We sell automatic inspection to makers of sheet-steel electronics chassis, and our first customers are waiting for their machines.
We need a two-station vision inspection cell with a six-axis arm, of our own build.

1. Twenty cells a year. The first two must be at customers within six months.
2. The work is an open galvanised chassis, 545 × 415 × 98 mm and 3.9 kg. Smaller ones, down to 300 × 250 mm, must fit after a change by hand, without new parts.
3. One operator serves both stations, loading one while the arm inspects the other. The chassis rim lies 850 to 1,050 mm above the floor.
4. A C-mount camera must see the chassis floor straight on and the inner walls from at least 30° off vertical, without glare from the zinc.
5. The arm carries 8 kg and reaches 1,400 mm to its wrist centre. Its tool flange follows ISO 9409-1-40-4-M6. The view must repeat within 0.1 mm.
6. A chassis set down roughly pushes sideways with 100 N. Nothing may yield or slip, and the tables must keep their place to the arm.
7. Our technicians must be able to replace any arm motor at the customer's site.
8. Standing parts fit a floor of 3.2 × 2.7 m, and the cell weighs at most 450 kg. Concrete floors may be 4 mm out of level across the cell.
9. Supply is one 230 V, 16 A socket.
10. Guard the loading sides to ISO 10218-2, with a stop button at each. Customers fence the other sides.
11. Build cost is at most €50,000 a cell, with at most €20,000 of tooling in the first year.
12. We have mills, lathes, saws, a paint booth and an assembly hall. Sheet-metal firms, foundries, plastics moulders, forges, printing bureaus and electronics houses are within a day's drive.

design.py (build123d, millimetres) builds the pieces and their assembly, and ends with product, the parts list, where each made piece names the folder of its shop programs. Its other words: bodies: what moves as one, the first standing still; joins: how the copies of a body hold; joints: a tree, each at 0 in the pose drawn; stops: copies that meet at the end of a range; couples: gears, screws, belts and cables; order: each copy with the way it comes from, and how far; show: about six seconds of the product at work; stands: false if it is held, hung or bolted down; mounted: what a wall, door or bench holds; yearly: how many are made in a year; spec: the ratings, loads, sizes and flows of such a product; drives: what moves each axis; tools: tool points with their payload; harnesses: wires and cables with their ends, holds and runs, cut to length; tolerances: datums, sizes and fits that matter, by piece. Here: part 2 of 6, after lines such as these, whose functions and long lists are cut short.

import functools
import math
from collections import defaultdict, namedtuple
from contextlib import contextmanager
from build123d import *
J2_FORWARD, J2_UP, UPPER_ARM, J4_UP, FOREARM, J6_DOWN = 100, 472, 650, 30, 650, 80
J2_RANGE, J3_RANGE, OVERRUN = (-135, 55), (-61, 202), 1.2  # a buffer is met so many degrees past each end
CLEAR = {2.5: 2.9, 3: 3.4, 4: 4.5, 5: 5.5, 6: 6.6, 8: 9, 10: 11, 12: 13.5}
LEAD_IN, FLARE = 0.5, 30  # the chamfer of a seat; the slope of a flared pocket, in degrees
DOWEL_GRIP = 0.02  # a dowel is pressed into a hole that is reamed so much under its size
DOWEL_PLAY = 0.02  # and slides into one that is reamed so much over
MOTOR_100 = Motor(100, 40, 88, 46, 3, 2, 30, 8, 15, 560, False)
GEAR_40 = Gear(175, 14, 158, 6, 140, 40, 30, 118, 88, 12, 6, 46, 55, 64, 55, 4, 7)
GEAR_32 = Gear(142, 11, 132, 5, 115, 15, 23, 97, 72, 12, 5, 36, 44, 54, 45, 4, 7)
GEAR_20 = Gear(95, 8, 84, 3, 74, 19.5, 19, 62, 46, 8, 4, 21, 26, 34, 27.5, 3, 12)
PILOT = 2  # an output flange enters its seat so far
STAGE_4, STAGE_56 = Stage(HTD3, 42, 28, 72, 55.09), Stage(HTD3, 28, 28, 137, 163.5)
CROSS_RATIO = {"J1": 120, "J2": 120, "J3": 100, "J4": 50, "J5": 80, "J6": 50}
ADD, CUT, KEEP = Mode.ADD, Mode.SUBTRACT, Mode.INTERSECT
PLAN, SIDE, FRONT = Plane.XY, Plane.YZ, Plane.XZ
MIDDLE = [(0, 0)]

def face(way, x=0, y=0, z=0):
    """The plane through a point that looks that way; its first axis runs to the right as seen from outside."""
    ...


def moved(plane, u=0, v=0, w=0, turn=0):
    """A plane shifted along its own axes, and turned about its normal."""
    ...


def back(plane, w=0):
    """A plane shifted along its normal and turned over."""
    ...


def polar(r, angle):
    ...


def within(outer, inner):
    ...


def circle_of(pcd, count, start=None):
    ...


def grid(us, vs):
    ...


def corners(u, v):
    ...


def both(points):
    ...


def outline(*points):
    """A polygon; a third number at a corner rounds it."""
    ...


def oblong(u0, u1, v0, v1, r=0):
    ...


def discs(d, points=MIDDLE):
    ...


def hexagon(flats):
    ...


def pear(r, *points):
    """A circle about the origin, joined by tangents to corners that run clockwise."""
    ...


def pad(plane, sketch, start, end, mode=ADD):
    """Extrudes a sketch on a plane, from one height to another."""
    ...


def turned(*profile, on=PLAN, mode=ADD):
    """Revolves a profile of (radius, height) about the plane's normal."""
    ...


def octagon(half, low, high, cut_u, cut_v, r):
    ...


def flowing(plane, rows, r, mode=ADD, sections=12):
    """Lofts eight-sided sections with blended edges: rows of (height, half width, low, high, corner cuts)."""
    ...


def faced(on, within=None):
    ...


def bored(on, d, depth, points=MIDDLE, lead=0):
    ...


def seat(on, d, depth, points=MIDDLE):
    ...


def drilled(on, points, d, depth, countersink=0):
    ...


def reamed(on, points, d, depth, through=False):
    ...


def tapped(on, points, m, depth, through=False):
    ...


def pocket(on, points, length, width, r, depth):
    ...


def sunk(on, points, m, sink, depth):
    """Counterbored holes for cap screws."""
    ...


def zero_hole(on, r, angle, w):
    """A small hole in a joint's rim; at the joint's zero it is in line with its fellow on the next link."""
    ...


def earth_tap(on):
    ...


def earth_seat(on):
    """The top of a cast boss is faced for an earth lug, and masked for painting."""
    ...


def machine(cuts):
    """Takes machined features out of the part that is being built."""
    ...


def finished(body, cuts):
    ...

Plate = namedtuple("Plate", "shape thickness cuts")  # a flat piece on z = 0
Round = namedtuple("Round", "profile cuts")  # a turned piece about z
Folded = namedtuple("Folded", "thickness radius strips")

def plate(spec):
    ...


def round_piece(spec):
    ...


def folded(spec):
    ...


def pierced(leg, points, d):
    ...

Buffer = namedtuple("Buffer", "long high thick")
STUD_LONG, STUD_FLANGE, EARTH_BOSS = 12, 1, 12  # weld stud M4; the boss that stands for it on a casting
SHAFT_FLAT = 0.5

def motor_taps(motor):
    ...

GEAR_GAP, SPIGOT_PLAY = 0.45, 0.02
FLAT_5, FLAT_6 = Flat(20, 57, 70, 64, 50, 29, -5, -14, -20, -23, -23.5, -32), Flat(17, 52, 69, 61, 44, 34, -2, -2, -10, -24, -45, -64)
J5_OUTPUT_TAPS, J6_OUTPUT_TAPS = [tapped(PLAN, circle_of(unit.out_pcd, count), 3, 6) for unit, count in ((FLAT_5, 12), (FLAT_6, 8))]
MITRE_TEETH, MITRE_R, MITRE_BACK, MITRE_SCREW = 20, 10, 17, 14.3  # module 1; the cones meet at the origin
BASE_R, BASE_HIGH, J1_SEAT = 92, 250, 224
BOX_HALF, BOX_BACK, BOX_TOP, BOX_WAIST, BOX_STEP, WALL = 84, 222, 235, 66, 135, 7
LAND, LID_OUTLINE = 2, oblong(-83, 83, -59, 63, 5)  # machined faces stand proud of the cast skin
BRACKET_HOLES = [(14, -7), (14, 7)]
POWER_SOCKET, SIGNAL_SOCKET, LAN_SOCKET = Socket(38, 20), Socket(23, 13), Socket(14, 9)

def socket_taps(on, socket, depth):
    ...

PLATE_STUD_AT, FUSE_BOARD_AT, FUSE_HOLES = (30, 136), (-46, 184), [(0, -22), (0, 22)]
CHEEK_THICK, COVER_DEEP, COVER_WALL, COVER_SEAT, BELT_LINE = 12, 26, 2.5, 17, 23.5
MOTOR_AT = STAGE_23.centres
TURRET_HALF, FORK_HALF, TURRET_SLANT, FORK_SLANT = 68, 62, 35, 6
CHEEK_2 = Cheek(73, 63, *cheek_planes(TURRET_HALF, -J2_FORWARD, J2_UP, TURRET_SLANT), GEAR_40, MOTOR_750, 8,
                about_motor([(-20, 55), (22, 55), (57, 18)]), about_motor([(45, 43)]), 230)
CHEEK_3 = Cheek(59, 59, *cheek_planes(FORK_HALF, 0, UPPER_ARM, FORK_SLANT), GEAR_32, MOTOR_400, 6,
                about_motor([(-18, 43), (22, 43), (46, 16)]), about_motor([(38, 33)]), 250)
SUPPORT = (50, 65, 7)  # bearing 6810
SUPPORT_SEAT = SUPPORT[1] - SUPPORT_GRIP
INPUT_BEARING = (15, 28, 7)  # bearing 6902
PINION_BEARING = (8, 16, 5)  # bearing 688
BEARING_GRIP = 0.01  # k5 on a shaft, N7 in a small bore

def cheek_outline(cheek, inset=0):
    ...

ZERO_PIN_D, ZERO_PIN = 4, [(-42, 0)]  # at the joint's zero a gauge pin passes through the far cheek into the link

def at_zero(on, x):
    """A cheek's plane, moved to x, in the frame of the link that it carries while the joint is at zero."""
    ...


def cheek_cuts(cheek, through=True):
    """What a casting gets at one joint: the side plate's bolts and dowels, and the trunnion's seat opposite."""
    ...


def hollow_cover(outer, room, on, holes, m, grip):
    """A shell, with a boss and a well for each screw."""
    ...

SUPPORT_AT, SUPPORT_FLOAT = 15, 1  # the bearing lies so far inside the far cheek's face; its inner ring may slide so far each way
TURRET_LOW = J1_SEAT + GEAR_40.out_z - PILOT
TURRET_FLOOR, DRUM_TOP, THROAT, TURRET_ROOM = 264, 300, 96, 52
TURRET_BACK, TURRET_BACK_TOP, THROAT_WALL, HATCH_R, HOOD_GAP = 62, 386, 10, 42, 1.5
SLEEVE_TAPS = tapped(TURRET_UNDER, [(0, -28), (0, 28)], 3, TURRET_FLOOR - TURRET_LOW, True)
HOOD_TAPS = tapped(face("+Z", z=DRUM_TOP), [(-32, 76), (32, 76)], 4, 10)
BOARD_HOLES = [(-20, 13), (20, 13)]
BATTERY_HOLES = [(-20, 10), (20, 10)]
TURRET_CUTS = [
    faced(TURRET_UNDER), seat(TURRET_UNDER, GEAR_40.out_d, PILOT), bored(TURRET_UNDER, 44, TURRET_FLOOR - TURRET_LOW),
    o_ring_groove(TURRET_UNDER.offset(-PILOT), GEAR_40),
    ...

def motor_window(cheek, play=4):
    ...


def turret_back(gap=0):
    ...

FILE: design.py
def turret_body():
    near, far = CHEEK_2.near, CHEEK_2.far
    with BuildPart() as room:
        pad(PLAN, discs(2 * (BASE_R - WALL)), TURRET_FLOOR, DRUM_TOP - 14)
        pad(near, discs(2 * (CHEEK_2.r - WALL), [(MOTOR_AT, 0)]), -2 * TURRET_HALF, 0)
        pad(near, oblong(0, THROAT + THROAT_WALL, -90, 90), -2 * TURRET_HALF, 0, CUT)
        pad(PLAN, oblong(-TURRET_ROOM, TURRET_ROOM, -TURRET_ROOM, TURRET_ROOM, HATCH_R), TURRET_FLOOR, J2_UP)
        pad(SIDE, oblong(-50, 27, TURRET_FLOOR, DRUM_TOP), -TURRET_HALF, TURRET_HALF)  # blunt edges under the motor
        pad(PLAN, oblong(-TURRET_ROOM - 8, TURRET_ROOM, -100, 100), TURRET_LOW, J2_UP, KEEP)
    with BuildPart() as turret:
        pad(PLAN, discs(2 * BASE_R), TURRET_LOW, DRUM_TOP)
        pad(SIDE, outline((-BASE_R - 8, TURRET_LOW), (-80, TURRET_LOW), (-80, 290), (-BASE_R - 8, 274, 4)), -11, 11)  # zero-mark lug
        turned((0, DRUM_TOP), (BASE_R, DRUM_TOP), (BASE_R, DRUM_TOP + 12, 10), (60, DRUM_TOP + 40), (0, DRUM_TOP + 40))
        pad(PLAN, oblong(-100, 100, 20, 100), DRUM_TOP, J2_UP, CUT)
        for x0, x1 in ((TURRET_HALF, 100), (-100, -TURRET_HALF - CHEEK_THICK)):
            pad(PLAN, oblong(x0, x1, -100, 100), 270, J2_UP, CUT)
        pad(near, cheek_outline(CHEEK_2), -2 * TURRET_HALF - CHEEK_THICK, 0)
        pad(SIDE, outline((-98, 362), (-98, 330, 2), (-75, 318), (-75, 362)), -TURRET_HALF, TURRET_HALF - 8)  # flat front under the shoulder
        turret_back()
        pad(near, oblong(-90, THROAT, -90, 90), -2 * TURRET_HALF, 0, CUT)  # the shoulder swings here
        add(room.part, mode=CUT)
        pad(near, motor_window(CHEEK_2), -30, 0, CUT)
        pad(far, oblong(MOTOR_AT - 44, MOTOR_AT + 54, -46, 46, 30), -30, 0, CUT)
        pad(FRONT, outline((-50, 267), (-64, 267), (-80, 279), (-80, 305), (-50, 305)), -12, 18, CUT)  # way of the harness
    return turret.part


def make_turret():
    return finished(turret_body(), TURRET_CUTS)


def turret_hood(inset):
    """The centre cover's body: it goes on from the throat and falls to the back of the drum."""
    throat = lambda v: tuple(CHEEK_2.near.from_local_coords((THROAT + inset, v, 0)))[1:]
    low = DRUM_TOP - bool(inset)
    with BuildPart() as casting:
        pad(CHEEK_2.near, cheek_outline(CHEEK_2, -HOOD_GAP), -2 * TURRET_HALF, 0)
        pad(CHEEK_2.near, oblong(0, THROAT + 2 * COVER_WALL, -90, 90), -2 * TURRET_HALF, 0, CUT)
        turret_back(HOOD_GAP)
    with BuildPart() as hood:
        pad(SIDE, outline(throat(-30), (*throat(70 - inset), 14 - inset), (BASE_R + 6 - inset, 354 - inset / 2), (BASE_R + 6, low), (-70, low)),
            inset + 0.5 - TURRET_ROOM, TURRET_ROOM - 0.5 - inset)
        pad(PLAN, discs(2 * (BASE_R - inset)), low, J2_UP, KEEP)
        if not inset:
            pad(PLAN, oblong(0.5 - TURRET_ROOM, TURRET_ROOM - 0.5, 2 * HOOD_GAP - TURRET_ROOM, 2 * BASE_R, HATCH_R), low, J2_UP, KEEP)
            add(casting.part, mode=CUT)
    return hood.part


def make_turret_centre_cover():
    return hollow_cover(turret_hood(0), turret_hood(COVER_WALL), HOOD_TAPS.on, HOOD_TAPS.points, 4, COVER_SEAT)


def sleeve(d, bore, length, flange, holes, flare=0.5):
    """It lines the turning bore of a hollow reducer; its collar lies on z = 0."""
    r = d / 2 - 0.1
    return Round([(bore / 2 + flare, -length), (r, -length), (r, 0), (flange / 2, 0), (flange / 2, 2), (bore / 2 + 1.5, 2), (bore / 2, 0.5), (bore / 2, flare - length)],
                 [drilled(PLAN.offset(2), holes, CLEAR[3], 2)])


J4_SLEEVE_HOLES = [(-13.5, 0), (13.5, 0)]
J1_SLEEVE, J4_SLEEVE = sleeve(44, 27, 114, 66, SLEEVE_TAPS.points, 2), sleeve(19, 15, 70, 35, J4_SLEEVE_HOLES)


def make_j1_sleeve():
    return round_piece(J1_SLEEVE)


def make_j4_sleeve():
    return round_piece(J4_SLEEVE)


# ---------------------------------------------------------------- shoulder and upper arm: origin on J2, the arm along z
BARREL_R, BARREL_NEAR, BARREL_FAR = 92, 62, -65
J2_FACE = face("+X", TURRET_HALF + PILOT - GEAR_40.out_z)
SPLICE_SLANT, SPLICE_HALF, SPLICE_FLANGE = 10, 73, 12
SPLICE = Plane((0, 9, 108), (1, 0, 0), (0, *polar(1, 90 - SPLICE_SLANT)))  # the upper arm is bolted on here
SPLICE_TAPS, SPLICE_DOWELS = tapped(SPLICE, corners(49, 60), 10, 20), reamed(SPLICE, [(0, -62), (0, 62)], 5 - DOWEL_GRIP, 8)  # the bolts are tightened to 25 N m
J2_TAPS = tapped(J2_FACE, circle_of(GEAR_40.pcd, 12), 6, 13)
# Each stop sits in a pocket, which takes the blow, and its buffer meets the waist of the side plate flat on.
# The stops of J2 and J3 hold their drive's peak torque, and catch the loaded link at a quarter of full speed, which is all that it may have
# while its zero is not set; from higher speeds the controller's safe axis limits brake it before the stop.
J2_STOP_LONG, J2_STOP_WIDE, J2_STOP_HIGH, J2_STOP_SUNK, J2_STOP_CORNER, J2_BUFFER = 37, 20, 23.5, 6, 4.5, Buffer(28, 16, 6)
J2_STOP_SEATS = [moved(moved(face("+X", BARREL_NEAR - J2_STOP_SUNK), turn=TURRET_SLANT - 90 + limit + side * OVERRUN),
                       62, side * (64 + J2_BUFFER.thick + J2_STOP_WIDE / 2), 0, -side * 4) for side, limit in zip((-1, 1), J2_RANGE)]
J2_STOP_TAPS = [tapped(on, [(-8, 0)], 10, 19) for on in J2_STOP_SEATS]
J2_STOP_POCKETS = [pocket(on.offset(J2_STOP_SUNK), MIDDLE, J2_STOP_LONG + 0.1, J2_STOP_WIDE + 0.1, J2_STOP_CORNER, J2_STOP_SUNK) for on in J2_STOP_SEATS]
JOINT_STOP = Plate(oblong(-J2_STOP_LONG / 2, J2_STOP_LONG / 2, -J2_STOP_WIDE / 2, J2_STOP_WIDE / 2, J2_STOP_CORNER), J2_STOP_HIGH,
                   [drilled(PLAN.offset(J2_STOP_HIGH), J2_STOP_TAPS[0].points, CLEAR[10], J2_STOP_HIGH)])
ARM_BRACKET = moved(SPLICE, 18)
ARM_BRACKET_TAPS = tapped(ARM_BRACKET, BRACKET_HOLES, 4, 9)


def support_seat(on, wall):
    return [seat(on, SUPPORT_SEAT, SUPPORT[2]), bored(on, SUPPORT[1] - 5, wall)]


SHOULDER_CUTS = [
    faced(face("+X", BARREL_NEAR)), seat(face("+X", BARREL_NEAR), GEAR_40.od + 1, BARREL_NEAR - J2_FACE.origin.X),
    seat(J2_FACE, GEAR_40.body, 20), J2_TAPS, *J2_STOP_POCKETS, *J2_STOP_TAPS,
    faced(face("-X", BARREL_FAR)), *support_seat(face("-X", BARREL_FAR), 11), reamed(at_zero(CHEEK_2.far, BARREL_FAR), ZERO_PIN, ZERO_PIN_D, 5),
    zero_hole(at_zero(CHEEK_2.near, BARREL_NEAR), BARREL_R, CHEEK_2.zero, -6), zero_hole(at_zero(CHEEK_2.far, BARREL_FAR), BARREL_R, -CHEEK_2.zero, -8),
    faced(SPLICE), SPLICE_TAPS, SPLICE_DOWELS, ARM_BRACKET_TAPS]


def shoulder_body():
    edge = lambda v: tuple(SPLICE.from_local_coords((0, v, 0)))[1:]
    with BuildPart() as shoulder:
        pad(SIDE, pear(BARREL_R, edge(-SPLICE_HALF), edge(SPLICE_HALF)), BARREL_FAR, BARREL_NEAR)
        for side, blend in ((0, 4), (-1, 2)):
            fillet(shoulder.faces().sort_by(Axis.X)[side].edges().sort_by(Axis.Z)[:-1], blend)
        turned((0, BARREL_FAR + 11), (BARREL_R - WALL, BARREL_FAR + 11, 5), (BARREL_R - WALL, 20, 5), (0, 20), on=SIDE, mode=CUT)
        pad(SPLICE, oblong(BARREL_FAR + 13, 18, -48, 48, 12), -60, 0, CUT)
    return shoulder.part


def make_shoulder():
    return finished(shoulder_body(), SHOULDER_CUTS)


ARM_ROWS = [(88, 56, -63, 79, 12, 12), (135, 54, -57, 79, 13, 14), (175, 48, -49, 78, 14, 17), (240, 40, -43, 77, 14, 19),
            (310, 40, -42, 77, 14, 19), (385, 49, -42, 76, 13, 15), (470, 61, -42, 76, 8, 8)]
ARM_ROOM = [(84, 44, -46, 62, 14, 14), (135, 45, -44, 66, 19, 19), (175, 42, -42, 71, 18, 22), (240, 34, -37, 71, 12, 17),
            (310, 34, -36, 71, 12, 17), (385, 42, -36, 70, 12, 14), (474, 45, -35, 69, 8, 8)]
SADDLE = [(-43, 455), (-43, 500, 20), (-22, 538, 8), (38, 538, 20), (77, 520, 10), (77, 455)]
ARM_SOCKET = face("+Y", 0, 79, 262)  # the outer bundle is plugged in here
ARM_SOCKET_TAPS = socket_taps(ARM_SOCKET, SIGNAL_SOCKET, 9)
ARM_EARTH = moved(CHEEK_3.far, 84, -36)
UPPER_ARM_CUTS = [
    faced(face("+X", FORK_HALF)), faced(CHEEK_3.far), *cheek_cuts(CHEEK_3, False), earth_tap(ARM_EARTH),
    faced(back(SPLICE)), drilled(back(SPLICE), SPLICE_TAPS.points, CLEAR[10], SPLICE_FLANGE), reamed(back(SPLICE), SPLICE_DOWELS.points, 5 + DOWEL_PLAY, 8.5),
    faced(ARM_SOCKET, (-24, 24, -24, 24)), bored(ARM_SOCKET, SIGNAL_SOCKET.d + 1, 9), ARM_SOCKET_TAPS]


def upper_arm_body():
    with BuildPart() as arm:
        flowing(PLAN, ARM_ROWS, 10)
        pad(SPLICE, oblong(-90, 90, -100, 100), -50, 0, CUT)
        pad(SPLICE, oblong(BARREL_FAR + 1, BARREL_NEAR - 1, -SPLICE_HALF, SPLICE_HALF, 6), 0, SPLICE_FLANGE)
        for u, v in SPLICE_TAPS.points:  # scoops over the bolts
            du, dv = math.copysign(1, u), math.copysign(1, v)
            loft([SPLICE.offset(w) * oblong(u + du * (out - 10), u + du * 50, v + dv * (out - 10) - lean, v + dv * 60, 9)
                  for w, out, lean in ((SPLICE_FLANGE, 0, 0), (130, 3, 0))], mode=CUT)
        pad(ARM_SOCKET, oblong(-19, 19, -19, 19, 5), -5, 0)
        pad(SIDE, outline(*SADDLE), -FORK_HALF, FORK_HALF)
        pad(CHEEK_3.near, discs(2 * CHEEK_3.r - 2, [(MOTOR_AT, 0)]), -20, 0)
        pad(CHEEK_3.near, discs(2 * CHEEK_3.r - 2, [(MOTOR_AT, 0)]), -2 * FORK_HALF, 20 - 2 * FORK_HALF)
        pad(SIDE, outline((-60, 455), *SADDLE, (95, 455), (95, 580), (-60, 580)), -FORK_HALF, FORK_HALF, CUT)
        pad(CHEEK_3.far, cheek_outline(CHEEK_3), -CHEEK_THICK, 0)
        flowing(PLAN, ARM_ROOM, 8, CUT)
        pad(SIDE, oblong(-36, 70, 464, 501, 8), -FORK_HALF + 4, FORK_HALF - 16, CUT)
        pad(CHEEK_3.near, motor_window(CHEEK_3), -2 * FORK_HALF - CHEEK_THICK, 0, CUT)
        pad(CHEEK_3.far, oblong(MOTOR_AT, MOTOR_AT + 50, -20, 20, 14), -45, 0, CUT)  # way of the harness
    return arm.part


def make_upper_arm():
    return finished(upper_arm_body(), UPPER_ARM_CUTS)


# ---------------------------------------------------------------- elbow: origin on J3, the forearm toward -y
ELBOW_HALF, ELBOW_BOSS, ELBOW_R, ELBOW_FRONT, ELBOW_BACK, TUBE_HALF = 57, 59, 76, -104, 50, 56
ELBOW_TOP = J4_UP + TUBE_HALF
J3_FACE = face("+X", FORK_HALF + PILOT - GEAR_32.out_z)
ELBOW_NOSE, ELBOW_REAR = face("-Y", 0, ELBOW_FRONT, J4_UP), face("+Y", y=ELBOW_BACK)
J4_FACE = ELBOW_NOSE.offset(1 + PILOT - GEAR_20.out_z)
J4_BELT = moved(J4_FACE, w=-38, turn=-105)  # its first axis points to the motor
SMALL_BELT_LINE = 11  # from the flange of a 100 W motor to the middle of its belt
J4_MOTOR_FACE = moved(J4_BELT, STAGE_4.centres, 0, -SMALL_BELT_LINE, 180)
J4_POST_TAPS = tapped(back(J4_MOTOR_FACE, 3), both([(0, 27)]), 3, 8)
J3_TAPS, J4_TAPS = tapped(J3_FACE, circle_of(GEAR_32.pcd, 12), 5, 10.5), tapped(J4_FACE, circle_of(GEAR_20.pcd, 12), 3, 7.5)
ELBOW_COVER_TAPS = tapped(ELBOW_REAR, [(-36, 73), (36, 73), (44, -44), (-17, -47)], 4, 8)
ELBOW_BOARD = moved(ELBOW_REAR, 3, 56)
ELBOW_WALL_TIE = moved(face("+X", -49), 36, 32, 0, -50)
LAMP_FACE, ELBOW_TIE = face("+Z", 18, 12, ELBOW_TOP), moved(PLAN, -8, -30, ELBOW_TOP, 90)
ELBOW_EARTH = moved(ELBOW_REAR, 43, 3, 1)
# One wedge on the far side stops J3 both ways: its two buffers meet the straight edges of the upper arm's cheek.
# It stands on a faced pad, and its tenon in a pocket takes the blow
J3_STOP_SEAT = moved(face("-X", -ELBOW_BOSS), turn=90 - FORK_SLANT - sum(J3_RANGE) / 2)
J3_STOP_AT, J3_STOP_BACK, J3_STOP_HIGH, TENON_WIDE, TENON_LONG, TENON_HIGH = 97, 102.5, 14, 10, 21, 4
J3_STOP_TAPS = tapped(J3_STOP_SEAT.offset(-TENON_HIGH), both([(J3_STOP_AT, (TENON_LONG - TENON_WIDE) / 2)]), 6, 11, True)
J3_BUFFER, J3_STOP_ANGLE = Buffer(22, 13, 3), 180 - (J3_RANGE[1] - J3_RANGE[0]) / 2 - OVERRUN
J3_STOP_FLANKS = [within(moved(PLAN, turn=side * J3_STOP_ANGLE), face(view, 72, -side * (CHEEK_3.r + J3_BUFFER.thick), J3_STOP_HIGH))
                  for side, view in ((1, "+Y"), (-1, "-Y"))]
J3_STOP_EDGE = [tuple(J3_STOP_FLANKS[0].from_local_coords((side * J3_BUFFER.long / 2, 0, 0)))[:2] for side in (1, -1)]
J3_STOP_EDGE.append((J3_STOP_BACK, J3_STOP_EDGE[-1][1]))
TENON = oblong(J3_STOP_AT - TENON_WIDE / 2, J3_STOP_AT + TENON_WIDE / 2, -TENON_LONG / 2, TENON_LONG / 2, 4.5)
ELBOW_STOP = Plate(outline(*J3_STOP_EDGE, *[(u, -v) for u, v in J3_STOP_EDGE[::-1]]), J3_STOP_HIGH + TENON_HIGH,
                   [drilled(PLAN.offset(J3_STOP_HIGH + TENON_HIGH), J3_STOP_TAPS.points, CLEAR[6], J3_STOP_HIGH + TENON_HIGH)])
ELBOW_CUTS = [
    faced(face("+X", ELBOW_BOSS)), seat(face("+X", ELBOW_BOSS), GEAR_32.od + 2, ELBOW_BOSS - J3_FACE.origin.X), seat(J3_FACE, GEAR_32.body, GEAR_32.depth + 1), J3_TAPS,
    faced(face("-X", -ELBOW_BOSS)), *support_seat(face("-X", -ELBOW_BOSS), 10),
    faced(ELBOW_NOSE), seat(ELBOW_NOSE, GEAR_20.od + 1, J4_FACE.origin.Y - ELBOW_FRONT), seat(J4_FACE, GEAR_20.body, GEAR_20.depth + 1), J4_TAPS,
    bored(J4_POST_TAPS.on.offset(LAND), 12, LAND, J4_POST_TAPS.points), J4_POST_TAPS, ELBOW_COVER_TAPS, tapped(ELBOW_BOARD, BOARD_HOLES, 3, 7),
    tapped(back(ELBOW_WALL_TIE, -10), MIDDLE, 3, 10, True), tapped(LAMP_FACE, MIDDLE, 8, 6, True), tapped(ELBOW_TIE, MIDDLE, 3, 6, True),
    *earth_seat(ELBOW_EARTH), pocket(J3_STOP_SEAT, [(J3_STOP_AT, 0)], TENON_WIDE + 0.1, TENON_LONG + 0.1, 4.5, TENON_HIGH + 0.2), J3_STOP_TAPS,
    reamed(at_zero(CHEEK_3.far, -ELBOW_BOSS), ZERO_PIN, ZERO_PIN_D, 5), drilled(at_zero(CHEEK_3.near, ELBOW_HALF), [polar(ELBOW_R + 4, CHEEK_3.zero)], 3, 2),
    zero_hole(ELBOW_NOSE, TUBE_HALF, 90, -5)]


def elbow_body():
    with BuildPart() as room:
        pad(SIDE, pear(ELBOW_R - 6, (-100, -21), (-100, 100), (70, 100)), -49, 27)
        pad(FRONT, octagon(ELBOW_HALF - 6, -90, ELBOW_TOP - 6, 17, 17, 6), 12 - ELBOW_BACK, 76, KEEP)
        pad(FRONT, oblong(-49, 22, -49, 61, 8), -ELBOW_BACK, 0)
        pad(ELBOW_REAR, discs(13, ELBOW_COVER_TAPS.points), -13, 0, CUT)
        pad(J4_POST_TAPS.on, discs(11, J4_POST_TAPS.points), -40, LAND, CUT)
    with BuildPart() as elbow:
        pad(SIDE, pear(ELBOW_R, (ELBOW_FRONT, J4_UP - TUBE_HALF), (ELBOW_FRONT, 100), (70, 100)), -70, 70)
        pad(FRONT, octagon(ELBOW_HALF, -110, ELBOW_TOP, 20, 20, 12), -ELBOW_BACK, 120, KEEP)
        pad(SIDE, discs(2 * ELBOW_R + 1), 27, ELBOW_BOSS)
        pad(SIDE, discs(96), -ELBOW_BOSS, -50)
        pad(SIDE, oblong(ELBOW_FRONT, -81, 2, 46, 3), -ELBOW_BOSS, -50)  # pad of the stop
        add(room.part, mode=CUT)
        pad(ELBOW_EARTH, oblong(0, 8, -5, 5), -14, -1)
        pad(ELBOW_EARTH, discs(EARTH_BOSS), -14, LAND)
    return elbow.part


def make_elbow():
    return finished(elbow_body(), ELBOW_CUTS)


def elbow_cap(inset):
    with BuildPart() as cap:
        with BuildSketch(SIDE.offset(inset - 53)):
            with Locations((16, 14)):
                Circle(81 - inset)
        extrude(amount=2 * (53 - inset))
        fillet(cap.edges().filter_by(GeomType.CIRCLE), 9 - inset)
        pad(FRONT, octagon(ELBOW_HALF - inset, -110, ELBOW_TOP - inset, 20 - inset / 2, 20 - inset / 2, 12), -110, bool(inset) - ELBOW_BACK, KEEP)
        pad(SIDE, discs(2 * (ELBOW_R + 1 + inset)), 26 - inset, 60, CUT)
    return cap.part


def make_elbow_cover():
    return hollow_cover(elbow_cap(0), elbow_cap(COVER_WALL), ELBOW_REAR, ELBOW_COVER_TAPS.points, 4, 4)


J4_TONGUE, TONGUE_TIE = STAGE_4.centres - 5.5, 74  # the forearm's loom is tied to this tongue, on the J4 axis and within reach from behind
J4_MOTOR_PLATE = Folded(3, 3, [
    ("x", [(-20, 1.5), (J4_TONGUE, 1.5), (J4_TONGUE, -TONGUE_TIE - 5)], -7, 7, []),
    ("y", [(-20, 1.5), (20, 1.5)], -21, 21, pierced(0, [(20, 0)], MOTOR_100.pilot + 0.5) + pierced(0, [(20 + v, u) for u, v in motor_taps(MOTOR_100).points], CLEAR[3])),
    ("y", [(-32, 1.5), (32, 1.5)], -7, 7, [(0, 32 + v, 0, CLEAR[3], CLEAR[3] + 3, CLEAR[3] / 2) for _, v in J4_POST_TAPS.points])])


def make_j4_motor_plate():
    return folded(J4_MOTOR_PLATE)


def make_lamp():
    return round_piece(Round([(0, -14), (4, -14), (4, 0), (8, 0), (8, 3), (6, 3), (6, 8, 4), (0, 8)], []))


# ---------------------------------------------------------------- forearm and fork: origin at the wrist centre, the elbow toward +y
J4_FLANGE_THICK = 10
FOREARM_ROOT, FORK_ROOT = FOREARM + ELBOW_FRONT - 1 - J4_FLANGE_THICK, 208
ROOT_HOLES, FORK_HOLES = corners(39, 39), corners(34, 44)
ROOT_TAPS = tapped(PLAN.offset(J4_FLANGE_THICK), ROOT_HOLES, 6, J4_FLANGE_THICK, True)
ROOT_DOWELS = reamed(ROOT_TAPS.on, [(-24, -48), (24, 48)], 4 - DOWEL_GRIP, 5)
J4_SLEEVE_TAPS = tapped(ROOT_TAPS.on, J4_SLEEVE_HOLES, 3, J4_FLANGE_THICK - PILOT, True)
J4_FLANGE = Plate(octagon(TUBE_HALF, -TUBE_HALF, TUBE_HALF, 20, 20, 12), J4_FLANGE_THICK, [
    seat(back(PLAN), GEAR_20.out_d, PILOT), bored(back(PLAN), 19, J4_FLANGE_THICK),
    drilled(ROOT_TAPS.on, circle_of(GEAR_20.out_pcd, GEAR_20.out_n), CLEAR[4], J4_FLANGE_THICK), ROOT_TAPS, ROOT_DOWELS, J4_SLEEVE_TAPS,
    zero_hole(PLAN, TUBE_HALF, 90, J4_FLANGE_THICK / 2)])
# y, half width, half height, corner
FOREARM_ROWS = [(FOREARM_ROOT, 56, 56, 20), (490, 54, 54, 28), (400, 47, 48, 24), (330, 43, 44, 21), (295, 44, 45, 21), (255, 55, 51, 21), (FORK_ROOT, 62, 54, 17)]
FOREARM_ROOM = [(FOREARM_ROOT + 2, 46, 46, 32), (490, 48, 48, 34), (400, 42, 43, 22), (330, 38, 39, 18), (295, 39, 40, 19), (255, 46, 43, 28), (FORK_ROOT - 2, 44, 44, 27)]
FOREARM_SECTIONS = 22
FOREARM_REAR, FOREARM_FRONT = face("+Y", y=FOREARM_ROOT), face("-Y", y=FORK_ROOT)
FOREARM_TIES = [moved(PLAN, 0, 490, 56, 90), moved(PLAN, 0, 262, 54, 90)]  # pads for cable mounts
FORK_DOWELS = reamed(face("+Y", y=FORK_ROOT), [(-22, -45), (22, 45)], 4 - DOWEL_GRIP, 5)
FOREARM_CUTS = [faced(FOREARM_REAR), drilled(FOREARM_REAR, ROOT_HOLES, CLEAR[6], 11), faced(FOREARM_FRONT), drilled(FOREARM_FRONT, FORK_HOLES, CLEAR[6], 11),
                *[reamed(on, [(-u, v) for u, v in pins.points], 4 + DOWEL_PLAY, 5.5) for on, pins in ((FOREARM_REAR, ROOT_DOWELS), (FOREARM_FRONT, FORK_DOWELS))],
                *[tapped(on, MIDDLE, 3, 12, True) for on in FOREARM_TIES]]


def make_j4_flange():
    return plate(J4_FLANGE)


def forearm_body():
    rows = lambda table: [(-y, half, -high, high, corner, corner) for y, half, high, corner in table]
    with BuildPart() as forearm:
        flowing(FRONT, rows(FOREARM_ROWS), 12, ADD, FOREARM_SECTIONS)
        for on in FOREARM_TIES:
            pad(on, discs(18), -10, 0)
        flowing(FRONT, rows(FOREARM_ROOM), 8, CUT, FOREARM_SECTIONS)
        for on, holes, length in ((FOREARM_REAR, ROOT_HOLES, 130), (FOREARM_FRONT, FORK_HOLES, 90)):  # scoops for the bolts and a straight driver
            scoop = loft([PLAN.offset(-w) * oblong(rise - 6, 40, -6, 6, 5.9) for w, rise in ((11, 0), (40, 0), (length, 2))], ruled=True, mode=Mode.PRIVATE)
            add([moved(on, u, v, turn=math.degrees(math.atan2(v, u))).location * scoop for u, v in holes], mode=CUT)
    return forearm.part


def make_forearm():
    return finished(forearm_body(), FOREARM_CUTS)


NOSE_R, FORK_SIDE, FORK_HIGH, WRIST_HALF, PLATE_SEAT = 46, 42, 52, 23, 36
CAST_GAP, WRIST_LEDGE, PRONG_INSIDE = 3, 47, 37  # the wrist's machined sides and ledges pass the fork's cast skin with this gap
FORK_INSIDE, FORK_BOSS_R = WRIST_HALF + CAST_GAP, WRIST_LEDGE - CAST_GAP
WRIST_MOTOR_SLANT = 7.7
WRIST_SUPPORT_DEEP = 11  # the seat of the J5 support bearing
WRIST_MOTOR_Y, WRIST_MOTOR_Z = polar(STAGE_56.centres, WRIST_MOTOR_SLANT)
FORK_NEAR, FORK_FAR, FORK_REAR = face("+X", FORK_SIDE), face("-X", -FORK_SIDE), face("+Y", y=FORK_ROOT)
J6_MOTOR_FACE = Plane((PLATE_SEAT, WRIST_MOTOR_Y, -WRIST_MOTOR_Z), (0, 1, 0), (1, 0, 0))
J5_MOTOR_FACE = Plane((-PLATE_SEAT, WRIST_MOTOR_Y, WRIST_MOTOR_Z), (0, 1, 0), (-1, 0, 0))
TOOL_THICK = 7
J5_OUTPUT, J6_OUTPUT = face("+X", -19), face("-Z", z=TOOL_THICK - J6_DOWN)
J5_TAPS = tapped(back(J5_OUTPUT, FLAT_5.flange_top), circle_of(FLAT_5.pcd, 8), 3, 7, True)
WRIST_PLATE_HOLES = [(-29, -14), (29, 14)]
FORK_TAPS = tapped(FORK_REAR, FORK_HOLES, 6, 11)
FORK_BRACKET, FORK_EARTH = moved(FORK_REAR, 19), moved(FORK_NEAR, 194, 39)
FORK_BRACKET_TAPS = tapped(FORK_BRACKET, BRACKET_HOLES, 4, 7.5)
FORK_COVER_HOLES = [(-40.5, 0), (0, 40.5), (0, -40.5), (96, -40.5), (182, 46.5), (140, -46.5)]
FORK_COVER_TAPS = [tapped(FORK_NEAR, FORK_COVER_HOLES, 3, 6.5), tapped(FORK_FAR, [(-u, v) for u, v in FORK_COVER_HOLES], 3, 6.5)]
JACK_FACE = moved(FORK_NEAR, 121, 25)
JACK_TAPS = tapped(JACK_FACE, both([(9, 12)]), 3, 7)
AIR_TAPS = tapped(face("+Z", 0, 134, FORK_HIGH), [(-26, 0), (26, 0)], 5, 7, True)

FORK_CUTS = [
    faced(FORK_NEAR), seat(FORK_NEAR, SUPPORT_SEAT, WRIST_SUPPORT_DEEP), bored(FORK_NEAR, SUPPORT[1] - 5, FORK_SIDE - FORK_INSIDE),
    faced(FORK_FAR), seat(FORK_FAR, FLAT_5.od + 1, 9), seat(J5_TAPS.on, FLAT_5.body, J5_TAPS.depth), J5_TAPS, *FORK_COVER_TAPS, JACK_TAPS,
    *[pocket(on.offset(FORK_SIDE - PLATE_SEAT), MIDDLE, 76, 42, 5, FORK_SIDE - PLATE_SEAT) for on in (J5_MOTOR_FACE, J6_MOTOR_FACE)],
    *[tapped(on, WRIST_PLATE_HOLES, 3, 8, True) for on in (J5_MOTOR_FACE, J6_MOTOR_FACE)], faced(FORK_REAR), FORK_TAPS, FORK_BRACKET_TAPS, AIR_TAPS,
    FORK_DOWELS, earth_tap(FORK_EARTH), zero_hole(FORK_NEAR, FORK_BOSS_R, 180, -11.5)]
WRIST_MOTOR_PLATE = Plate(oblong(-35.5, 35.5, -20.5, 20.5, 5), 3, [
    drilled(PLAN.offset(3), MIDDLE, MOTOR_100.pilot + 0.5, 3), drilled(PLAN.offset(3), motor_taps(MOTOR_100).points, CLEAR[3], 3),
    pocket(PLAN.offset(3), WRIST_PLATE_HOLES, CLEAR[3] + 3, CLEAR[3], CLEAR[3] / 2, 3)])


def fork_outline(inset=0):
    r, high, end = NOSE_R - inset, FORK_HIGH - inset, FORK_ROOT - inset
    with BuildSketch() as shape:
        with BuildLine():
            Polyline((0, -r), (100, -r), (116, -high), (end, -high), (end, high), (116, high), (100, r), (0, r))
            ThreePointArc((0, r), (-r, 0), (0, -r))
        make_face()
    return shape.sketch


def fork_body():
    with BuildPart() as gap:
        pad(PLAN, oblong(-PRONG_INSIDE, PRONG_INSIDE, -70, 92, 6), -60, 60)
        pad(SIDE, discs(2 * FORK_BOSS_R), -40, 40, CUT)
        pad(SIDE, discs(2 * NOSE_R + 10), -FORK_INSIDE, FORK_INSIDE)
    with BuildPart() as fork:
        pad(SIDE, fork_outline(), -FORK_SIDE, FORK_SIDE)
        pad(SIDE, outline((160, 50), (166, 66, 2), (204, 54), (204, 50)), -20, 20)
        add(gap.part, mode=CUT)
        pad(SIDE, outline((99, -39, 4), (118, -45), (200, -45, 4), (200, 45, 4), (118, 45), (99, 39, 4)), -28, 28, CUT)
        pad(SIDE, oblong(WRIST_MOTOR_Y - 23, WRIST_MOTOR_Y + 23, -43, 43, 3), -FORK_SIDE, FORK_SIDE, CUT)
        for on in (J5_MOTOR_FACE, J6_MOTOR_FACE):
            pad(on, oblong(0, 37, -9, 9, 4), -10, FORK_SIDE - PLATE_SEAT, CUT)  # way of the motor's plugs
        pad(FORK_REAR, oblong(-26, 26, -34, 34, 10), -12, 0, CUT)
        pad(SIDE, oblong(170, 199, 12, 32, 4), 20, FORK_SIDE, CUT)  # way of the network lead
    return fork.part


def make_fork():
    return finished(fork_body(), FORK_CUTS)


def make_wrist_motor_plate():
    return plate(WRIST_MOTOR_PLATE)


def fork_cap(inset, stepped):
    """A side cover's body: slim at the wrist, full over the motors, with a step for the socket."""
    low, slim, full, high = FORK_SIDE - bool(inset), 54 - inset, 63 - inset, FORK_HIGH - inset
    with BuildPart() as cap:
        pad(SIDE, fork_outline(inset), low, full)
        pad(PLAN, outline((30, -60), (slim - 12, inset - NOSE_R - 8), (slim, inset - NOSE_R + 4), (slim, 20, 60), (full, 125, 60), (full, 220), (30, 220)), -60, 60, KEEP)
        pad(FRONT, octagon(full + 0.5, -high - 0.5, high + 0.5, 16 - inset / 2, 16 - inset / 2, 6), -220, 60, KEEP)
        if stepped:
            pad(SIDE, oblong(40 - inset, 118 + inset, 14 - inset, 70, 4), 46 - inset, 70, CUT)
    return cap.part


FORK_COVER_SEAT = 3
KEEPER_GAP, KEEPER_MOUTH = 0.3, 22  # a collar in the near cover keeps the J5 support bearing in its seat; it is open toward the belt


def fork_cover(stepped):
    return hollow_cover(fork_cap(0, stepped), fork_cap(2, stepped), FORK_NEAR, FORK_COVER_HOLES, 3, FORK_COVER_SEAT)


def make_fork_cover_near():
    low = SUPPORT[2] + KEEPER_GAP - WRIST_SUPPORT_DEEP
    with BuildPart() as keeper:
        pad(FORK_NEAR, discs(SUPPORT[1] - 1), 0, 20)
        add(fork_cap(1, False), mode=KEEP)
        pad(FORK_NEAR, discs(SUPPORT[1] - 1), low, 0)
        pad(FORK_NEAR, discs(SUPPORT[1] - 5), low, 20, CUT)
        pad(FORK_NEAR, oblong(0, NOSE_R, -KEEPER_MOUTH, KEEPER_MOUTH), low, 20, CUT)
    with BuildPart() as cover:
        add(fork_cover(True))
        add(keeper.part)
        pad(JACK_FACE, oblong(-5, 0, -8, 8), 4.2, 18.5, CUT)  # window of the network socket
    return cover.part


def make_fork_cover_far():
    with BuildPart() as cover:
        add(fork_cover(False).mirror(SIDE))
    return cover.part


def make_network_jack():
    with BuildPart() as jack:
        pad(PLAN, oblong(0, 17, -8.5, 8.5), 0, 18.3)
        pad(PLAN, oblong(5, 13, -15.5, 15.5, 2), 0, 2)
        pad(PLAN, oblong(0, 2, -6.9, 6.9), 4.4, 17.7, CUT)  # RJ45 mouth
        machine([drilled(PLAN.offset(2), JACK_TAPS.points, CLEAR[3], 2)])
    return jack.part


def make_air_elbow():
    with BuildPart() as elbow:
        pad(PLAN, discs(5), -4, 0)
        pad(PLAN, hexagon(9), 0, 4)
        pad(FRONT, discs(12, [(0, 9)]), -6, 16)
        pad(FRONT, discs(6, [(0, 9)]), 4, 16, CUT)
    return elbow.part


# ---------------------------------------------------------------- wrist: origin at its centre, the flange toward -z
WRIST_NEAR, WRIST_FAR, WRIST_END = face("+X", WRIST_HALF), face("-X", -WRIST_HALF), J6_OUTPUT.offset(FLAT_6.flange_low)
CARTRIDGE_D, CARTRIDGE_HIGH = 36, 15
CARTRIDGE_TAPS, J6_TAPS = tapped(WRIST_NEAR, circle_of(43, 4), 3, 7), tapped(WRIST_END, circle_of(FLAT_6.pcd, 8), 3, 8)
WRIST_BODY_CUTS = [
    faced(WRIST_END), seat(WRIST_END, FLAT_6.body, 14.5), bored(WRIST_END, 26, 55), J6_TAPS,
    faced(WRIST_NEAR, (-70, 70, -WRIST_LEDGE, 70)), seat(WRIST_NEAR, CARTRIDGE_D, WRIST_HALF + 15), CARTRIDGE_TAPS,
    faced(WRIST_FAR, (-70, 70, -WRIST_LEDGE, 70)), seat(WRIST_FAR, FLAT_5.out, 4), drilled(WRIST_FAR, J5_OUTPUT_TAPS.points, CLEAR[3], 8),
    tapped(face("-Y", y=-NOSE_R), [(-8, -33), (8, -33)], 3, 6),
    *[zero_hole(PLAN, FLAT_6.od / 2, angle, WRIST_END.origin.Z + 4) for angle in (-90, -45, 0)]]


def wrist_body_body():
    with BuildPart() as wrist:
        pad(SIDE, discs(2 * NOSE_R - 4), -WRIST_HALF, WRIST_HALF)
        pad(PLAN, discs(FLAT_6.od), WRIST_END.origin.Z, 0)
        pad(PLAN, oblong(-14, 14, -NOSE_R, 0, 3), -38, 14)  # pad for a cable clamp
        for on in (WRIST_NEAR, WRIST_FAR):
            pad(on, oblong(-60, 60, -WRIST_LEDGE, 60), 0, 20, CUT)
    return wrist.part


def make_wrist_body():
    return finished(wrist_body_body(), WRIST_BODY_CUTS)


PINION_SEAT, WRIST_JOURNAL = (PINION_BEARING[1] - BEARING_GRIP) / 2, (SUPPORT[0] - SPIGOT_PLAY) / 2  # the journal slides in its bearing
WRIST_SUPPORT_AT = FORK_SIDE - WRIST_SUPPORT_DEEP - WRIST_HALF
CARTRIDGE_FLANGE = WRIST_SUPPORT_AT - SUPPORT_FLOAT
CARTRIDGE = Round([(8.3, -6), (CARTRIDGE_D / 2 - 0.5, -6), (CARTRIDGE_D / 2 - SPIGOT_PLAY, -5.5), (CARTRIDGE_D / 2 - SPIGOT_PLAY, 0), (27, 0), (27, CARTRIDGE_FLANGE),
                   (WRIST_JOURNAL, CARTRIDGE_FLANGE), (WRIST_JOURNAL, CARTRIDGE_HIGH - 0.5), (24.5, CARTRIDGE_HIGH), (8.3, CARTRIDGE_HIGH), (PINION_SEAT, CARTRIDGE_HIGH - 0.3),
                   (PINION_SEAT, 10), (7, 10), (7, -1), (PINION_SEAT, -1), (PINION_SEAT, -5.7)],
                  [drilled(PLAN.offset(CARTRIDGE_HIGH), CARTRIDGE_TAPS.points, CLEAR[3], CARTRIDGE_HIGH)])
WRIST_BELT_LINE = PLATE_SEAT + SMALL_BELT_LINE
PINION_SHAFT = Round([(0, 9), (3.6, 9), (3.995, 9.4), (3.995, 38), (5.2, 38), (5.2, 43), (3.995, 43), (3.995, 50.6), (3.6, 51), (0, 51)],
                     [pocket(face("+X", 4), [(0, MITRE_SCREW), (0, WRIST_BELT_LINE)], 14, 4.5, 2, SHAFT_FLAT)])
TOOL_TAPS = tapped(PLAN.offset(TOOL_THICK), circle_of(40, 4), 6, TOOL_THICK + 1, True)
TOOL_RECESS = 25  # ISO 9409-1-40-4-M6: 50 h8 outside, a recess of 25 H7, four M6 and a pin hole of 6 H7
TOOL_FLANGE = Round([(FLAT_6.out / 2, -1), (24.99, -1), (24.99, TOOL_THICK - LEAD_IN), (24.5, TOOL_THICK), (TOOL_RECESS / 2 + 0.3, TOOL_THICK),
                     (TOOL_RECESS / 2, TOOL_THICK - 0.3), (TOOL_RECESS / 2, 0), (FLAT_6.out / 2, 0)],
                    [*sunk(TOOL_TAPS.on, J6_OUTPUT_TAPS.points, 3, TOOL_THICK - 2.8, TOOL_THICK), TOOL_TAPS, reamed(TOOL_TAPS.on, [(20, 0)], 6, TOOL_THICK + 1, True),
                     zero_hole(PLAN, 25, -90, 2.5)])


# Two of the J6 reducer's screws hold a tab that reaches past the fork's cover. The outer bundle is tied to it, between its bow for J5 and its loop for J6.
CLAMP_SHEET, CLAMP_X, CLAMP_HALF, CLAMP_TIE = 2, 62, 4, 23
CLAMP_HOLES = [(u, v) for u, v in J6_TAPS.points if u < -20]
WRIST_CLAMP = Folded(CLAMP_SHEET, CLAMP_SHEET, [
    ("x", [(27, CLAMP_SHEET / 2), (CLAMP_X, CLAMP_SHEET / 2), (CLAMP_X, CLAMP_TIE + 5)], -CLAMP_HALF, CLAMP_HALF, pierced(1, [(CLAMP_TIE - 1, 0)], 3)),
    ("y", [(-17, CLAMP_SHEET / 2), (17, CLAMP_SHEET / 2)], 23.5, 33, pierced(0, [(v + 17, -u) for u, v in CLAMP_HOLES], CLEAR[3]) + pierced(0, [(17, 0)], 52))])


def make_wrist_clamp():
    return folded(WRIST_CLAMP)


def make_cartridge():
    return round_piece(CARTRIDGE)


def make_pinion_shaft():
    return round_piece(PINION_SHAFT)


def make_tool_flange():
    return round_piece(TOOL_FLANGE)


# ---------------------------------------------------------------- boards in the arm
BOARD_THICK, SPACER = 1.6, 3
ENCODER_BUS = ["+5V", "GND", "SD+", "SD-", "SCREEN", "VBAT"]
TRUNK_BUS = ["+24V", *ENCODER_BUS[1:]]
CONTROL_BOARD = Plate(oblong(-25, 25, -17, 17.5, 2), BOARD_THICK, [drilled(PLAN.offset(BOARD_THICK), BOARD_HOLES, 3.2, BOARD_THICK)])
BATTERY_BOARD = Plate(oblong(-31, 31, -17.5, 17, 2), BOARD_THICK, [
    drilled(PLAN.offset(BOARD_THICK), BATTERY_HOLES, 3.2, BOARD_THICK), drilled(PLAN.offset(BOARD_THICK), [(-23.25, -1), (23.25, -13)], 2.6, BOARD_THICK)])  # the small holes fix the cell's holder
FUSED = {**{f"{joint} brake+": 0.75 for joint in CROSS_RATIO}, "lamp+": 0.3, "fan+": 0.3, "+24V": 0.3}  # amps that each branch's fuse holds; it trips at twice that
FUSE_BOARD = Plate(oblong(-17, 17, -26, 26, 4), BOARD_THICK, [drilled(PLAN.offset(BOARD_THICK), FUSE_HOLES, 3.2, BOARD_THICK)])


def make_fuse_board():
    return plate(FUSE_BOARD)


def make_control_board():
    return plate(CONTROL_BOARD)


def make_battery_board():
    return plate(BATTERY_BOARD)


# ---------------------------------------------------------------- tilt drive of the head: each unit along z, which points to the dome
FRAME_HALF, FRAME_HOLES, STEPPER_PILOT, STEPPER_SHAFT, STEPPER_REACH = 28, corners(23.57, 23.57), 38.1, 8, 20  # NEMA 23
STEPPER_LONG, STEPPER_EARS, STEPPER_FRONT, STEPPER_CAP = 81, 5, 29, 19
STEPPER_SOCKET = face("-Y", -13, -FRAME_HALF - 7, -62)
PLUG_TAPS, PLUG_HIGH = tapped(STEPPER_SOCKET, [(-12.5, 0), (12.5, 0)], 3, 7), 23  # D-sub 9
PLUG_OUTLET = face("+X", 21, 0, 9)
GEARHEAD_FLANGE, GEARHEAD_LONG, GEARHEAD_D = 10, 72, 55
TILT_RATIO, TILT_BORE, TILT_SHAFT_D, GEARHEAD_REACH, CAM_SCREW = 50, 40, 14, 29, 6.5
GEARHEAD_IN, GEARHEAD_OUT = [tapped(on, FRAME_HOLES, m, GEARHEAD_FLANGE, True) for on, m in ((back(PLAN), 4), (PLAN.offset(GEARHEAD_LONG), 5))]
CAM_TAP = tapped(face("+X", 10, 0, CAM_SCREW), MIDDLE, 4, 7, True)
HOUSING_LONG, COUPLING_AT, COUPLING_LONG, COUPLING_D = 73, 9.5, 44, 32
COUPLING_TAPS = tapped(face("-X", 0.5), [(-11.3, 9), (-11.3, COUPLING_LONG - 9)], 3, 13, True)  # each clamping screw crosses its hub's slit
HOUSING_TIE = moved(face("+X", FRAME_HALF, -12, 30), turn=90)
COUPLING_HOUSING = Plate(oblong(-FRAME_HALF, FRAME_HALF, -FRAME_HALF, FRAME_HALF, 2), HOUSING_LONG, [
    seat(PLAN.offset(HOUSING_LONG), TILT_BORE, HOUSING_LONG), pocket(face("-X", -FRAME_HALF, 0, 33), MIDDLE, 36, 56, 5, 22),
    *[drilled(on, FRAME_HOLES, CLEAR[5], HOUSING_LONG / 2 + 1) for on in (PLAN.offset(HOUSING_LONG), back(PLAN))], tapped(HOUSING_TIE, MIDDLE, 3, 6)])
BUSH_FLANGE, BUSH_FLANGE_D, BUSH_LONG, BUSH_HOLES = 4, 54, 28, circle_of(47, 4, 0)
BUSH_R, BUSH_SEAT = TILT_BORE / 2 - SPIGOT_PLAY, (INPUT_BEARING[1] - BEARING_GRIP) / 2
# It holds the tilt shaft's two 6902 bearings, and centres the coupling housing on the drop plate
BEARING_BUSH = Round([(14.3, -BUSH_LONG), (BUSH_R - LEAD_IN, -BUSH_LONG), (BUSH_R, LEAD_IN - BUSH_LONG), (BUSH_R, -BUSH_FLANGE), (BUSH_FLANGE_D / 2, -BUSH_FLANGE),
                      (BUSH_FLANGE_D / 2, 0), (14.3, 0), (BUSH_SEAT, -0.3), (BUSH_SEAT, -INPUT_BEARING[2]), (12.5, -INPUT_BEARING[2]),
                      (12.5, INPUT_BEARING[2] - BUSH_LONG), (BUSH_SEAT, INPUT_BEARING[2] - BUSH_LONG), (BUSH_SEAT, 0.3 - BUSH_LONG)],
                     [drilled(PLAN, BUSH_HOLES, CLEAR[3], BUSH_FLANGE)])
HUB_D, HUB_THICK, HUB_GAP, HUB_SUNK, TILT_SHAFT_END, TILT_JOURNAL = 39, 8, 1, 3, 50, 7.495
CIRCLIP_GROOVE, CIRCLIP_SLOT, CIRCLIP_THICK = 14.3, 1.1, 1  # DIN 471, 15 x 1
HUB_TAPS = tapped(back(PLAN, -HUB_GAP - HUB_THICK), corners(11, 11), 4, HUB_THICK, True)
TILT_SHAFT = Round([(0, -HUB_GAP - HUB_THICK), (HUB_D / 2 - SPIGOT_PLAY, -HUB_GAP - HUB_THICK), (HUB_D / 2 - SPIGOT_PLAY, -HUB_GAP), (9, -HUB_GAP), (9, 0),
                    (TILT_JOURNAL, 0), (TILT_JOURNAL, BUSH_LONG + 2.5), (6.99, BUSH_LONG + 3), (6.99, TILT_SHAFT_END - LEAD_IN), (6.5, TILT_SHAFT_END), (0, TILT_SHAFT_END)],
                   [HUB_TAPS])  # it points from the bush's face toward the gearhead


def stepper_section(half, relief):
    """A square whose corners are cut away for the flange's screws."""
    side = [(half, -relief, 2), (half, relief, 2), (relief, relief, 4)]
    return outline(*[(c * u - s * v, s * u + c * v, r) for c, s in circle_of(2, 4, 0) for u, v, r in side])


def make_tilt_stator():
    with BuildPart() as stator:
        pad(PLAN, oblong(-FRAME_HALF, FRAME_HALF, -FRAME_HALF, FRAME_HALF, 4), -STEPPER_EARS, 0)
        pad(PLAN, stepper_section(FRAME_HALF, 18), -STEPPER_FRONT, -STEPPER_EARS)
        pad(PLAN, stepper_section(FRAME_HALF - 0.6, 17.5), -STEPPER_LONG, -STEPPER_FRONT)  # laminations
        pad(PLAN, discs(STEPPER_PILOT - 2 * SPIGOT_PLAY), 0, 1.6)
        pad(STEPPER_SOCKET, oblong(-15.5, 15.5, -6, 6, 2), -18, 0)
        turned((0, 2), (STEPPER_SHAFT / 2 + 0.03, 2), (STEPPER_SHAFT / 2 + 0.03, -10), (13, -10), (13, -70), (0, -70), mode=CUT)
        machine([drilled(PLAN, FRAME_HOLES, 5, STEPPER_EARS), PLUG_TAPS])
    return stator.part


def make_tilt_rotor():
    with BuildPart() as rotor:
        pad(PLAN, discs(25), -69.7, -10.3)
        pad(PLAN, discs(STEPPER_SHAFT), -10.3, STEPPER_REACH)
        pad(PLAN, oblong(STEPPER_SHAFT / 2 - SHAFT_FLAT, 6, -6, 6), 3, STEPPER_REACH, CUT)
    return rotor.part


def make_tilt_encoder():
    with BuildPart() as cap:
        pad(PLAN, stepper_section(FRAME_HALF, 18), -STEPPER_LONG - STEPPER_CAP, -STEPPER_LONG)
        chamfer(cap.faces().sort_by(Axis.Z)[0].edges(), 1.5)
    return cap.part


def make_tilt_plug():
    with BuildPart() as hood:
        pad(FRONT, outline((-18, 0), (18, 0), (18, PLUG_HIGH, 3), (-18, PLUG_HIGH, 3)), -8, 8)
        fillet(hood.edges().filter_by(lambda edge: abs(edge.center().Y) > 7 and edge.center().Z > 1), 2)
        pad(PLUG_OUTLET, discs(9), -4, 0)
        machine(sunk(PLAN.offset(PLUG_HIGH), PLUG_TAPS.points, 3, 3, PLUG_HIGH))
    return hood.part


def make_gearhead_input_flange():
    with BuildPart() as flange:
        pad(PLAN, oblong(-FRAME_HALF, FRAME_HALF, -FRAME_HALF, FRAME_HALF, 4), 0, GEARHEAD_FLANGE)
        machine([seat(back(PLAN), STEPPER_PILOT, 2), bored(back(PLAN), 22, GEARHEAD_FLANGE), GEARHEAD_IN,
                 drilled(face("+X", FRAME_HALF, 0, CAM_SCREW), MIDDLE, 5, FRAME_HALF)])  # the way to the wave generator's set screw
    return flange.part


def make_gearhead_ring():
    r, top = GEARHEAD_D / 2, GEARHEAD_LONG - GEARHEAD_FLANGE
    return round_piece(Round([(10.03, GEARHEAD_FLANGE), (r - 1, GEARHEAD_FLANGE), (r, GEARHEAD_FLANGE + 1), (r, top - 1), (r - 1, top), (21, top), (21, 24), (10.03, 24)], []))


def make_gearhead_output_flange():
    with BuildPart() as flange:
        pad(PLAN, oblong(-FRAME_HALF - 1, FRAME_HALF + 1, -FRAME_HALF - 1, FRAME_HALF + 1, 4), GEARHEAD_LONG - GEARHEAD_FLANGE, GEARHEAD_LONG)
        turned((0, 0), (BUSH_R, 0), (BUSH_R, 3 - LEAD_IN), (BUSH_R - LEAD_IN, 3), (0, 3), on=GEARHEAD_OUT.on)
        machine([bored(GEARHEAD_OUT.on.offset(3), TILT_SHAFT_D + 0.06, GEARHEAD_FLANGE + 3), GEARHEAD_OUT])
    return flange.part


def make_gearhead_generator():
    r = STEPPER_SHAFT / 2 + 0.01
    return round_piece(Round([(r + LEAD_IN, 2.5), (10, 2.5), (10, 24.3), (19, 24.3), (19, 34), (0, 34), (0, STEPPER_REACH + 1), (r, STEPPER_REACH + 1), (r, 3)], [CAM_TAP]))


def make_gearhead_shaft():
    """The flexspline with the output shaft."""
    r, top, end = TILT_SHAFT_D / 2 - 0.01, GEARHEAD_LONG - GEARHEAD_FLANGE - 0.3, GEARHEAD_LONG + GEARHEAD_REACH
    return round_piece(Round([(0, 34 + GEAR_GAP), (19.5, 34 + GEAR_GAP), (19.5, 24.7), (20.5, 24.7), (20.5, top), (r, top), (r, end - LEAD_IN), (r - LEAD_IN, end), (0, end)], []))


def make_tilt_coupling():
    """It is drawn with both hubs clamped on their shafts."""
    r, bore, middle = COUPLING_D / 2, TILT_SHAFT_D / 2 - 0.01 - BEARING_GRIP / 2, COUPLING_LONG / 2
    with BuildPart() as coupling:
        turned((bore + LEAD_IN, 0), (r, 0, 0.5), (r, COUPLING_LONG, 0.5), (bore + LEAD_IN, COUPLING_LONG), (bore, COUPLING_LONG - LEAD_IN), (bore, LEAD_IN))
        for z in (middle - 4.5, middle + 3):  # the two disc packs
            turned((12, z), (r + 1, z), (r + 1, z + 1.5), (12, z + 1.5), mode=CUT)
        for low, cross in ((0, 14), (COUPLING_LONG - 15, COUPLING_LONG - 15)):  # each hub is slit, and half cut free of its disc pack
            pad(PLAN, oblong(-0.5, 0.5, 0, r + 1), low, low + 15, CUT)
            pad(PLAN, oblong(-r - 1, r + 1, 0, r + 1), cross, cross + 1, CUT)
        machine([*sunk(face("-X", -r), COUPLING_TAPS.points, 3, r - 3.5, r), COUPLING_TAPS])
    return coupling.part


def make_coupling_housing():
    return plate(COUPLING_HOUSING)


def make_bearing_bush():
    return round_piece(BEARING_BUSH)


def make_tilt_shaft():
    with BuildPart() as shaft:
        add(round_piece(TILT_SHAFT))
        turned((CIRCLIP_GROOVE / 2, 0), (9, 0), (9, CIRCLIP_SLOT), (CIRCLIP_GROOVE / 2, CIRCLIP_SLOT), on=PLAN.offset(BUSH_LONG), mode=CUT)
    return shaft.part


def make_circlip():
    with BuildPart() as clip:
        pad(PLAN, discs(17.8, [(0, 0.45)]), 0, CIRCLIP_THICK)
        pad(PLAN, oblong(-5, 5, -10.2, 0, 1), 0, CIRCLIP_THICK)
        for void in (discs(CIRCLIP_GROOVE), oblong(-1.65, 1.65, -11, 0), discs(1.7, [(-3.35, -8.4), (3.35, -8.4)])):
            pad(PLAN, void, 0, CIRCLIP_THICK, CUT)
    return clip.part


# ---------------------------------------------------------------- camera head: origin on the tool flange, the dome toward +x
# The flange plate reaches sideways to the boom; all the other pieces are drawn about the boom's middle plane.
HEAD_HALF, BOOM_Y, BOOM_START, BOOM_THICK, TONGUE_X = 35, 60, 20, 10, 76
DROP_X, DROP_THICK, DROP_LOW, TILT_Z, TILT_RANGE = 161, 12, -121, -90, (-90, 90)
SWING_X, SWING_THICK, SWING_LOW = DROP_X + DROP_THICK + HUB_GAP + HUB_THICK - HUB_SUNK, 12, -117
DOME_X, DOME_PLATE_Z, RIB_Y, RIB_THICK, HEAD_SINK = 349, -30, 29, 8, 4.2
OFFSET_RISE = 2  # the bracket lies on the flange plate, which takes the flange in a recess
BOOM_DECK, BOOM_END, DROP_FRONT = PLAN.offset(BOOM_THICK), face("+X", DROP_X, 0, BOOM_THICK / 2), PLAN.offset(DROP_THICK)
OFFSET_FOOT, OFFSET_END = tapped(back(PLAN), [(30, -26), (67, -26), (67, 10), (47, 0)], 5, BOOM_THICK, True), tapped(BOOM_END, grid((-24, 0, 24), [0]), 4, 10)
FOOT_PINS, OFFSET_DOWELS = [(48, 26), (67, 8)], reamed(BOOM_END, grid((-12, 12), [0]), 4 - DOWEL_GRIP, 5)
TOOL_DOWEL, FLANGE_DOWELS = reamed(PLAN.offset(9), [(-20, 0)], 6 - DOWEL_GRIP, 9, True), reamed(moved(PLAN, 0, BOOM_Y, 11), FOOT_PINS, 4 - DOWEL_GRIP, 5)
FLANGE_TIE = back(PLAN)
FLANGE_PLATE = Plate(outline((-32, -HEAD_HALF, 4), (HEAD_HALF + 3, -HEAD_HALF, 4), (HEAD_HALF + 3, BOOM_Y - HEAD_HALF, 8), (TONGUE_X, BOOM_Y - HEAD_HALF, 2),
                             (TONGUE_X, BOOM_Y + HEAD_HALF, 2), (-32, BOOM_Y + HEAD_HALF, 20)), 11, [
    seat(PLAN.offset(11), 50 + 2 * DOWEL_PLAY, OFFSET_RISE), *sunk(back(PLAN), TOOL_TAPS.points, 6, 5, 11), TOOL_DOWEL, FLANGE_DOWELS,
    *sunk(back(moved(PLAN, 0, BOOM_Y)), OFFSET_FOOT.points, 5, 5, 11), tapped(FLANGE_TIE, MIDDLE, 3, 6)])
GUSSET_TOP = tapped(face("+Y", 0, OFFSET_RISE, RIB_THICK / 2), [(-90, 0)], 4, 7.5)
GUSSET_END = tapped(face("+X", DROP_X, 0, RIB_THICK / 2), [(-3, 0), (-33, 0)], 4, 7.5)
GUSSET = Plate(outline((TONGUE_X + 1, OFFSET_RISE), (TONGUE_X + 1, -9, 2), (DROP_X, -41), (DROP_X, OFFSET_RISE)) - outline((94, -7, 2.6), (152, -7, 6), (152, -28, 3)),
               RIB_THICK, [GUSSET_TOP, GUSSET_END])
OFFSET_BRACKET = Plate(outline((BOOM_START, HEAD_HALF, 3), (BOOM_START, 15, 3), (70, -HEAD_HALF, 3), (DROP_X, -HEAD_HALF, 1), (DROP_X, HEAD_HALF, 1)), BOOM_THICK, [
    *sunk(BOOM_DECK, both([(-u, RIB_Y) for u, _ in GUSSET_TOP.points]), 4, HEAD_SINK, BOOM_THICK), reamed(BOOM_DECK, FOOT_PINS, 4 + DOWEL_PLAY, BOOM_THICK, True),
    OFFSET_FOOT, OFFSET_END, OFFSET_DOWELS])
DROP_TOP, DROP_AXIS = moved(DROP_FRONT, 0, OFFSET_RISE + BOOM_THICK / 2), moved(DROP_FRONT, 0, TILT_Z)
BUSH_TAPS, TIE_SINK = tapped(DROP_AXIS.offset(-BUSH_FLANGE), BUSH_HOLES, 3, DROP_THICK - BUSH_FLANGE, True), 5.2
HOME_Y, HOME_HOLES, HOME_HALF, HOME_HIGH, HOME_GAP = -11, [(-5, 0), (5, 0)], 9, 15, 1.5
SENSOR_TAPS = tapped(face("-Y", HOME_Y, DROP_LOW, DROP_THICK / 2), HOME_HOLES, 3, 6)
